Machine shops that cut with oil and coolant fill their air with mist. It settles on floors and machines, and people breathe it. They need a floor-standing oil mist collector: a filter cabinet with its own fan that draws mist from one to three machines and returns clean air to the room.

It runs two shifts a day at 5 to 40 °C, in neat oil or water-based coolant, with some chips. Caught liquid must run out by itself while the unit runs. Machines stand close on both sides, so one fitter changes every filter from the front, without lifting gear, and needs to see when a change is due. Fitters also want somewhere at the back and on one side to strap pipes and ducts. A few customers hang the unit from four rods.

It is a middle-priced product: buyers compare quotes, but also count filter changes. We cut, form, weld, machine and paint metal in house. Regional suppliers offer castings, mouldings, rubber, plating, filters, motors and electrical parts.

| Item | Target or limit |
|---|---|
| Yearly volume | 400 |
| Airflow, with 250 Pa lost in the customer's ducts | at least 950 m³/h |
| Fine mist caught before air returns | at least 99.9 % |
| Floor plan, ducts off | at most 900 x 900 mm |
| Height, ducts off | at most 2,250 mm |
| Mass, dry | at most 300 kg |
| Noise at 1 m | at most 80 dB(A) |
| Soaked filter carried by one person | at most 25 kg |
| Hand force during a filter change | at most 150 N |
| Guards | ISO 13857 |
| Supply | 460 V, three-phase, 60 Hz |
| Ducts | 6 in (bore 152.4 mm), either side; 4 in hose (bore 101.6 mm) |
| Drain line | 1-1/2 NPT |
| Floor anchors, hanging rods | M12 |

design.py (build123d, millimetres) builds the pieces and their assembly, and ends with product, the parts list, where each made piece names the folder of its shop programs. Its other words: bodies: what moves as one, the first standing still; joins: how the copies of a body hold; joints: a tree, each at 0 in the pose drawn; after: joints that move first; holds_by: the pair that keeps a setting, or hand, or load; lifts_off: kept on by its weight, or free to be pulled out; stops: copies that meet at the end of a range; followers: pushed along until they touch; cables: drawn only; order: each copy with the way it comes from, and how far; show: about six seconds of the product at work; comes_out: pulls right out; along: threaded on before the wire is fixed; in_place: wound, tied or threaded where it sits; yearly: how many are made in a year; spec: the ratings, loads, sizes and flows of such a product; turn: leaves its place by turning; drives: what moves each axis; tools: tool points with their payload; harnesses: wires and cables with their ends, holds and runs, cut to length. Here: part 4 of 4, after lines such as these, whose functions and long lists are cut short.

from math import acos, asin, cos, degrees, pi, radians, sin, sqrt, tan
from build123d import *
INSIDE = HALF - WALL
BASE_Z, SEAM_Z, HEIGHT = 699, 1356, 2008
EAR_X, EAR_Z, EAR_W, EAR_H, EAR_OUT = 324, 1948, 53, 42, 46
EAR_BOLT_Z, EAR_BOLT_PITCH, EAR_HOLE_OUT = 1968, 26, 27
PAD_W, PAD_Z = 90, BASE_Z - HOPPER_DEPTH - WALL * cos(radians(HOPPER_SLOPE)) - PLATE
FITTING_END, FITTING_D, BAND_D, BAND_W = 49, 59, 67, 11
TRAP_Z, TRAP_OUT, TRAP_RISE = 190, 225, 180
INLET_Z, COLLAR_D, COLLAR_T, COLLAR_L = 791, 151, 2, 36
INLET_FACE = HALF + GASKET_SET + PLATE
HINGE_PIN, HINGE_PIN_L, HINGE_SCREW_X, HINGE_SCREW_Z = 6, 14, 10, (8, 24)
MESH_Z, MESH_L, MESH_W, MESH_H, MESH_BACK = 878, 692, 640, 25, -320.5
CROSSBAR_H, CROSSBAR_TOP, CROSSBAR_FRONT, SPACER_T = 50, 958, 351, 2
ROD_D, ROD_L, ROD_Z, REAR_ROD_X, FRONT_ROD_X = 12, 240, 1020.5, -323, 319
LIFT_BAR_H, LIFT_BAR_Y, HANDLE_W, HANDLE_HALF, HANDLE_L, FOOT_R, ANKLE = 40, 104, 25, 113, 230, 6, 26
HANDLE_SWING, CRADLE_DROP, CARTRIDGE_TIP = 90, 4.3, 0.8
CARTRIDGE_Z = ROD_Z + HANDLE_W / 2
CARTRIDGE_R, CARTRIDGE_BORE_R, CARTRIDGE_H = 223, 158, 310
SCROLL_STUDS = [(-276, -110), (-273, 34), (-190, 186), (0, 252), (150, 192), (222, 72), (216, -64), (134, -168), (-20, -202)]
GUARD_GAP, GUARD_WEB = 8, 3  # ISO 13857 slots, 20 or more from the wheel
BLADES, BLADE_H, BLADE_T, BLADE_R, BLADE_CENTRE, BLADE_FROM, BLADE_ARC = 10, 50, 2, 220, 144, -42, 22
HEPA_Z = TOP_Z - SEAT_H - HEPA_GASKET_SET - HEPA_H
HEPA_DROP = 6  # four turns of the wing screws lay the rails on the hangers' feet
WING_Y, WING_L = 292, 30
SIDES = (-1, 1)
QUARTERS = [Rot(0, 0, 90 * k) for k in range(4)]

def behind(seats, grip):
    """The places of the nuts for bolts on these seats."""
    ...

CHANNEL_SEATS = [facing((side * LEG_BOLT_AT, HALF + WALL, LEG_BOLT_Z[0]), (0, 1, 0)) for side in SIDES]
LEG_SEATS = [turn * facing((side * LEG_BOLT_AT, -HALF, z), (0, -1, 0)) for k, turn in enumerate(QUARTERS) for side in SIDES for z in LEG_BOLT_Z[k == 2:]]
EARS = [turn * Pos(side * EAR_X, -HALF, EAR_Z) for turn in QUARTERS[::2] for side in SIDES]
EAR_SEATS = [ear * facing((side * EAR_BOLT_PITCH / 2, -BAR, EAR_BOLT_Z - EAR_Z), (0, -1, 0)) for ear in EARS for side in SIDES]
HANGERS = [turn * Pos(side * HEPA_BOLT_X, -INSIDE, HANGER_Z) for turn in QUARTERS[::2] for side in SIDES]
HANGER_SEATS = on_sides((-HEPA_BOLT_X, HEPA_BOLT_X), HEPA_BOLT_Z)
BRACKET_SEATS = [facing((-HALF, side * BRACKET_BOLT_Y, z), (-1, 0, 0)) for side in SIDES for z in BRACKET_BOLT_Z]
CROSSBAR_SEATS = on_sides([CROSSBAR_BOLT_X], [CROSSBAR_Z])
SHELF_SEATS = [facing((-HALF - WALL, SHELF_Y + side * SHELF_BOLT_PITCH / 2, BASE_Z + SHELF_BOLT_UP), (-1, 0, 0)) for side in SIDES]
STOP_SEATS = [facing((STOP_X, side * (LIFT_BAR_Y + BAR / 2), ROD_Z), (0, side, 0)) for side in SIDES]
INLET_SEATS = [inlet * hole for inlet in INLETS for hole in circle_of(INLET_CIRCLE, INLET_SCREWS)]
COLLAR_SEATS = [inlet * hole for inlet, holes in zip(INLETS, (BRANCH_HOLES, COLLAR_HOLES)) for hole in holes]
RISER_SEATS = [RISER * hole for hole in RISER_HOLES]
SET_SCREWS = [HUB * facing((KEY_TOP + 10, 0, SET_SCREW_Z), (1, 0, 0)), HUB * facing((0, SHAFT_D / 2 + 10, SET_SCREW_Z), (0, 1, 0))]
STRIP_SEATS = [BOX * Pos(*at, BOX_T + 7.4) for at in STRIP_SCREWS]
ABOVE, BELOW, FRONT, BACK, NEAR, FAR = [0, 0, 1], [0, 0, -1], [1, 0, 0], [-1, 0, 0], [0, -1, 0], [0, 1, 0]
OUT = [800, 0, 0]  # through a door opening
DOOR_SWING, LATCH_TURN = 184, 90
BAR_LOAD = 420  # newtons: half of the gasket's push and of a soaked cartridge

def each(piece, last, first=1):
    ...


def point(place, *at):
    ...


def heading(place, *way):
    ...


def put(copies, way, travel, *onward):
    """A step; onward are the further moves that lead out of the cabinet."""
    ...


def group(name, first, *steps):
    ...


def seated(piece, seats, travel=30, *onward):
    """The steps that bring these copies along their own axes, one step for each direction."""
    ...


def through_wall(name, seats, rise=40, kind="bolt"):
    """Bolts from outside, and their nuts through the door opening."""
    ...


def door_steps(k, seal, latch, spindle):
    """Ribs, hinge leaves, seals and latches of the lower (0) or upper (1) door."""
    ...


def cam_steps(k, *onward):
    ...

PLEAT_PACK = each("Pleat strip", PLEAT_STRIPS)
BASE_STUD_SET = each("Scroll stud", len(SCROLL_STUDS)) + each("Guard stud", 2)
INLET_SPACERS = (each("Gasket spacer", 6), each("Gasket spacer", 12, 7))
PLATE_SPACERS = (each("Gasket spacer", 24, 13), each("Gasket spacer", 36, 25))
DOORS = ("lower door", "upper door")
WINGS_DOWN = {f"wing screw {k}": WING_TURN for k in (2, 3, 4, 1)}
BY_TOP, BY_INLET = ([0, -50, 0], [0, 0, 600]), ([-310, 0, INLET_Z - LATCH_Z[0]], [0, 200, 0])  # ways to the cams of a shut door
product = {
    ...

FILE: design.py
    "order": [
        group("lower module", "Lower shell-1", put("Sill-1", FRONT, 50), put("Front angle-1", FRONT, 50),
              *[put(each("Module nut", 3 * k + 3, 3 * k + 1), BELOW, 100, heading(turn, -60, 0, 0), [0, 0, 200]) for k, turn in enumerate(QUARTERS)],
              put("Mesh rail-1", NEAR, 60, OUT), put("Mesh rail-2", FAR, 60, OUT), put("Mesh stop-1", ABOVE, 60, OUT),
              group("hopper", "Hopper-1", put("Drain pad-1", BELOW, 30), put("Drain coupling-1", BELOW, 30)), put("@hopper", BELOW, 30), put(each("Stub", 4), BELOW, 120)),
        {"put": ["@lower module"]},
        *[step for k in range(1, 5) for step in (group(f"leg {k}", f"Foot-{k}", put(f"Leg-{k}", ABOVE, 30)), put(f"@leg {k}", BELOW, 150))],
        put("Side channel-1", FAR, 30), *seated("Leg bolt", LEG_SEATS + CHANNEL_SEATS), *seated("Leg nut", behind(LEG_SEATS + CHANNEL_SEATS, 0), 120, [0, 0, -BASE_Z]),
        put("Shelf-1", BACK, 30), *through_wall("Shelf", SHELF_SEATS),
        *[step for k, (way, back) in enumerate(((NEAR, FAR), (FAR, NEAR)), 1) for step in (
            group(f"inlet {k}", f"Inlet flange-{k}", put(INLET_SPACERS[k - 1], back, 30), put(f"Inlet collar-{k}", way, 30), put(f"Inlet gasket-{k}", back, 30)), put(f"@inlet {k}", way, 30))],
        *through_wall("Inlet", INLET_SEATS, kind="screw"),
        put(each("Hinge base", 2), NEAR, 20), put(each("Base screw", 4), FAR, 60, OUT),
        put("Drain screen-1", ABOVE, 60, OUT),

        group("lift base", "Lift bracket-1", put(each("Lift rail", 2), FRONT, 60), put("Lift crossbar-1", FRONT, 60), put("Toe pin-1", NEAR, 40), put("Toe pin-2", FAR, 40)),
        {**put("@lift base", FAR, 30, OUT), "turn": {"at": [0, SPACER_T - INSIDE, CROSSBAR_TOP], "axis": FRONT, "angle": 28}},

        *[put(f"Lift washer-{k}", ABOVE, 50, [0, -60 * side, 0], OUT) for k, side in enumerate(SIDES, 1)], *through_wall("Lift", BRACKET_SEATS + CROSSBAR_SEATS, 50),
        group("cradle", "Lift rod-1", put("Lift bar-1", NEAR, 40), put("Lift bar-2", FAR, 40), put("Lift handle-1", FRONT, 40), put(each("Pivot washer", 2), FRONT, 60),
              put("Lift rod-2", FAR, ROD_L + 20), put(each("End stop", 2), ABOVE, 50), *seated("Stop bolt", STOP_SEATS), *seated("Stop nut", behind(STOP_SEATS, 0))),
        put("@cradle", ABOVE, 30, OUT),
        group("mesh panel", "Mesh side-1", put("Mesh grid-1", FAR, 30), put("Mesh pad-1", FAR, MESH_W), put("Mesh grid-2", FAR, MESH_W),
              put("Mesh end-1", BACK, 30), put("Mesh end-2", FRONT, 30), put("Mesh side-2", FAR, 30)),
        put("@mesh panel", FRONT, 800),
        group("lower door", "Lower door-1", *door_steps(0, "Lower seal", "Lever latch", "Latch lever")),
        put("@lower door", ABOVE, HINGE_PIN_L + 1, [100, 0, 0]), *cam_steps(1, *BY_INLET), *cam_steps(2, *BY_TOP),
        group("cartridge", "Bottom cap-1", {"put": ["Potting-1"], "in_place": "poured"},
              *[put(copy, ABOVE, CARTRIDGE_H + 20) for copy in ("Inner liner-1", *PLEAT_PACK, "Outer liner-1")],
              {"put": ["Potting-2"], "in_place": "poured"}, put("Top cap-1", ABOVE, 30), put("Cartridge gasket-1", ABOVE, 30),
              *[{"put": [f"{layer} wrap-1"], "in_place": "wound"} for layer in ("Inner", "Middle", "Outer")], put("Hook strip-1", FRONT, 20)),
        put("@cartridge", ABOVE, 350),

        group("fan set", "Fan plate-1", put(PLATE_SPACERS[0], BELOW, 30), put(PLATE_SPACERS[1], ABOVE, 30), put(BASE_STUD_SET, ABOVE, 40),
              put("Front rib-1", ABOVE, 30), put("Back rib-1", BELOW, 30), put(each("Side rib", 2), BELOW, 100), put(each("Seam dowel", 2) + each("Pressure tap", 2), ABOVE, 100),
              group("scroll", "Scroll base-1", put("Inlet cone-1", ABOVE, 30), put("Scroll wall-1", ABOVE, 50), put("Scroll top-1", ABOVE, 30),
                    put(each("Plate stud", 8) + each("Guard stud", 4, 3), ABOVE, 20), put(each("Motor dowel", 2), ABOVE, 30),
                    group("motor", ["Motor housing-1", "Motor cowl-1", "Motor shaft-1"], put("Cable gland-2", FRONT, 30), put("Motor plate-1", BELOW, 120), put(each("Motor bolt", 4), BELOW, 60),
                          group("wheel", "Fan hub-1", put("Fan disc-1", ABOVE, 30), put(each("Fan blade", BLADES), BELOW, 30), put("Fan shroud-1", BELOW, 30)),
                          put("Shaft key-1", NEAR, 10, [0, 0, -60]), put("@wheel", BELOW, 50), put("Hub washer-1", BELOW, 60), put("Hub bolt-1", BELOW, 70), *seated("Set screw", SET_SCREWS, 20)),
                    put("@motor", ABOVE, 130), put(each("Plate nut", 8), ABOVE, 30)),
              put("@scroll", ABOVE, 100), put(each("Scroll nut", len(SCROLL_STUDS)), ABOVE, 130), put("Outlet guard-1", ABOVE, 150), put(each("Guard nut", 4), ABOVE, 130),
              put("Flange gasket-1", BELOW, 100)),
        put("@fan set", ABOVE, 100), put("Flange gasket-2", ABOVE, 400),
        group("upper module", "Upper shell-1", put("Front angle-2", FRONT, 50), put("Header-1", FRONT, 50), put("Clip stud-2", FAR, 60, OUT),
              *[put([f"Top nut-{k}", f"Top nut-{k + 2}"], BELOW, 100, [0, -60 * side, 0], OUT) for k, side in enumerate(SIDES, 1)]),
        put("@upper module", ABOVE, 400),
        *[put(each("Module bolt", 3 * k + 3, 3 * k + 1), ABOVE, 160, heading(turn, -60, 0, 0), [0, 0, 600]) for k, turn in enumerate(QUARTERS)],
        *seated("Hanging ear", EAR_SEATS[::2]), *through_wall("Ear", EAR_SEATS, -100),
        put(each("Hinge base", 4, 3), NEAR, 20), put(each("Base screw", 8, 5), FAR, 60, OUT), put("Tube clip-2", FAR, 60, OUT), put("Clip nut-2", FAR, 60, OUT),

        put("Junction box-1", NEAR, 30), put("Earth stud-1", FAR, 60, OUT), put("Earth nut-1", NEAR, 60), put("Box screw-1", FAR, 60, OUT), put("Box nut-1", NEAR, 60),
        put("Cable gland-1", FAR, 60, OUT), put("Gland nut-1", NEAR, 60),
        put(["Terminal strip-1", *each("Terminal", 3)], NEAR, 60), *through_wall("Strip", STRIP_SEATS, kind="screw"),
        put(["Conduit-1", "Conduit connector-1"], BACK, 20, [0, -100, 0]), put("Conduit nut-1", FRONT, 10, [0, -60, 0]),
        put("Conduit strap-1", NEAR, 40), put("Box screw-2", NEAR, 30), put("Box nut-2", FAR, 60, OUT),
        put("Earth nut-2", NEAR, 60), put("Earth lock nut-1", NEAR, 60), put("Box cover-1", NEAR, 30), put(each("Cover screw", 2), NEAR, 20),

        *[step for k, hanger in enumerate(HANGERS, 1) for step in (
            group(f"hanger {k}", f"HEPA hanger-{k}", put(f"Hanger foot-{k}", BELOW, 30)), put(f"@hanger {k}", heading(hanger, 0, 1, 0), 100, OUT))],
        *through_wall("Hanger", HANGER_SEATS, 10), put(each("Wing screw", 4), BELOW, WING_L + 10, OUT),
        group("upper door", "Upper door-1", put("Clip stud-1", BACK, 30), *door_steps(1, "Upper seal", "Key latch", "Latch insert"),
              put(["Gauge case-1", "Gauge dial-1", "Gauge pointer-1", "Gauge glass-1"], FRONT, 60), put(each("Gauge screw", 3), BACK, 50), put(each("Gauge elbow", 2), BACK, 30),
              put("Tube clip-1", BACK, 30), put("Clip nut-1", BACK, 30)),
        put("@upper door", ABOVE, HINGE_PIN_L + 1, [100, 0, 0]), *cam_steps(3, *BY_TOP), *cam_steps(4, *BY_TOP),
        group("HEPA rails", "HEPA stop-1", put(each("HEPA rail", 2), FRONT, 30)),
        put("@HEPA rails", ABOVE, 200), put(["HEPA frame-1", "HEPA media-1", "HEPA gasket-1"], ABOVE, 200),
        group("top", "Top panel-1", put(each("Top spacer", 4), BELOW, 30), put("HEPA seat-1", BELOW, 50), put("Top gasket-1", BELOW, 90)),
        put("@top", ABOVE, 90), put(each("Top bolt", 4), ABOVE, 30),

        put("Down pipe-1", BELOW, 30), put("Trap tee-1", BELOW, 30), put("Trap plug-1", BELOW, 30), put("Cross pipe-1", NEAR, 30), put("Trap elbow-1", NEAR, 30),
        put("Rise pipe-1", ABOVE, 30), put("Trap elbow-2", ABOVE, 30),
        put("Duct branch-1", NEAR, 60), put("Duct elbow-1", FAR, 60), put("Duct riser-1", ABOVE, 60),
        *seated("Collar rivet", COLLAR_SEATS, 20), *seated("Riser rivet", RISER_SEATS, 20), put("Hose-1", ABOVE, 100),
    ],
    "show": [
        {"move": {"fan": 1440}, "seconds": 1, "steady": True},
        {"move": {f"latch {k}": LATCH_TURN for k in range(1, 5)}, "seconds": 0.4},
        {"move": {door: 120 for door in DOORS}, "seconds": 0.9},
        {"move": {"handle": HANDLE_SWING, **WINGS_DOWN}, "seconds": 0.9},
        {"move": {"cartridge.turn": CARTRIDGE_TIP}, "seconds": 0.1},
        {"move": {"cartridge.slide": 300, "mesh panel": 330, "HEPA filter": 290}, "seconds": 0.7},
        {"move": {"cartridge.slide": 0, "mesh panel": 0, "HEPA filter": 0}, "seconds": 0.5},
        {"move": {"cartridge.turn": 0}, "seconds": 0.1},
        {"move": {"handle": 0, **{wing: 0 for wing in WINGS_DOWN}}, "seconds": 0.6},
        {"move": {door: 0 for door in DOORS}, "seconds": 0.8},
        {"move": {f"latch {k}": 0 for k in range(1, 5)}, "seconds": 0.3},
    ],
    "spec": {
        "size": [872, 1463, 2121],
        "grams": 227000,
        "volts": 460, "watts": 1100,
        "mates": [["Fan hub-1", "keyed hub 19"], ["Motor plate-1", "IEC 80 B14 input"], ["Trap elbow-2", "1-1/2 NPT"]],
        "work": [{"drive": "handle", "by": "hand", "out": "cradle", "travel": 4, "newtons": -2 * BAR_LOAD * REAR_ROD_X},  # N mm about the rear rod
                 {"drive": "wing screw 1", "by": "finger", "out": "HEPA rails", "travel": HEPA_DROP, "newtons": 250}],  # a quarter of the filter and its gasket's push
        "loads": [{"on": "Lift bar-1", "newtons": BAR_LOAD, "way": BELOW, "at": [0, -LIFT_BAR_Y, CARTRIDGE_Z]},
                  {"on": "Hanging ear-2", "newtons": 670, "way": ABOVE, "at": point(EARS[1], 0, -EAR_HOLE_OUT, EAR_H)}],  # hung on four rods, with wet filters
        "flows": [{"of": "air", "bar": 0.02, "in": [0, -INLET_FACE - COLLAR_L, INLET_Z], "out": [0, 0, INLET_Z + 20], "bore": COLLAR_D - 2 * COLLAR_T},  # inlet to mesh
                  {"of": "air", "bar": 0.02, "in": [0, 0, CARTRIDGE_Z + CARTRIDGE_H / 2], "out": [0, -200, HEPA_Z - 20], "bore": GUARD_GAP},  # cartridge bore through guard and fan
                  {"of": "oil", "bar": 0.02, "in": [0, 0, PAD_Z + 20], "out": [0, -TRAP_OUT - FITTING_END + 5, TRAP_Z + TRAP_RISE], "bore": 38}],
    },
}
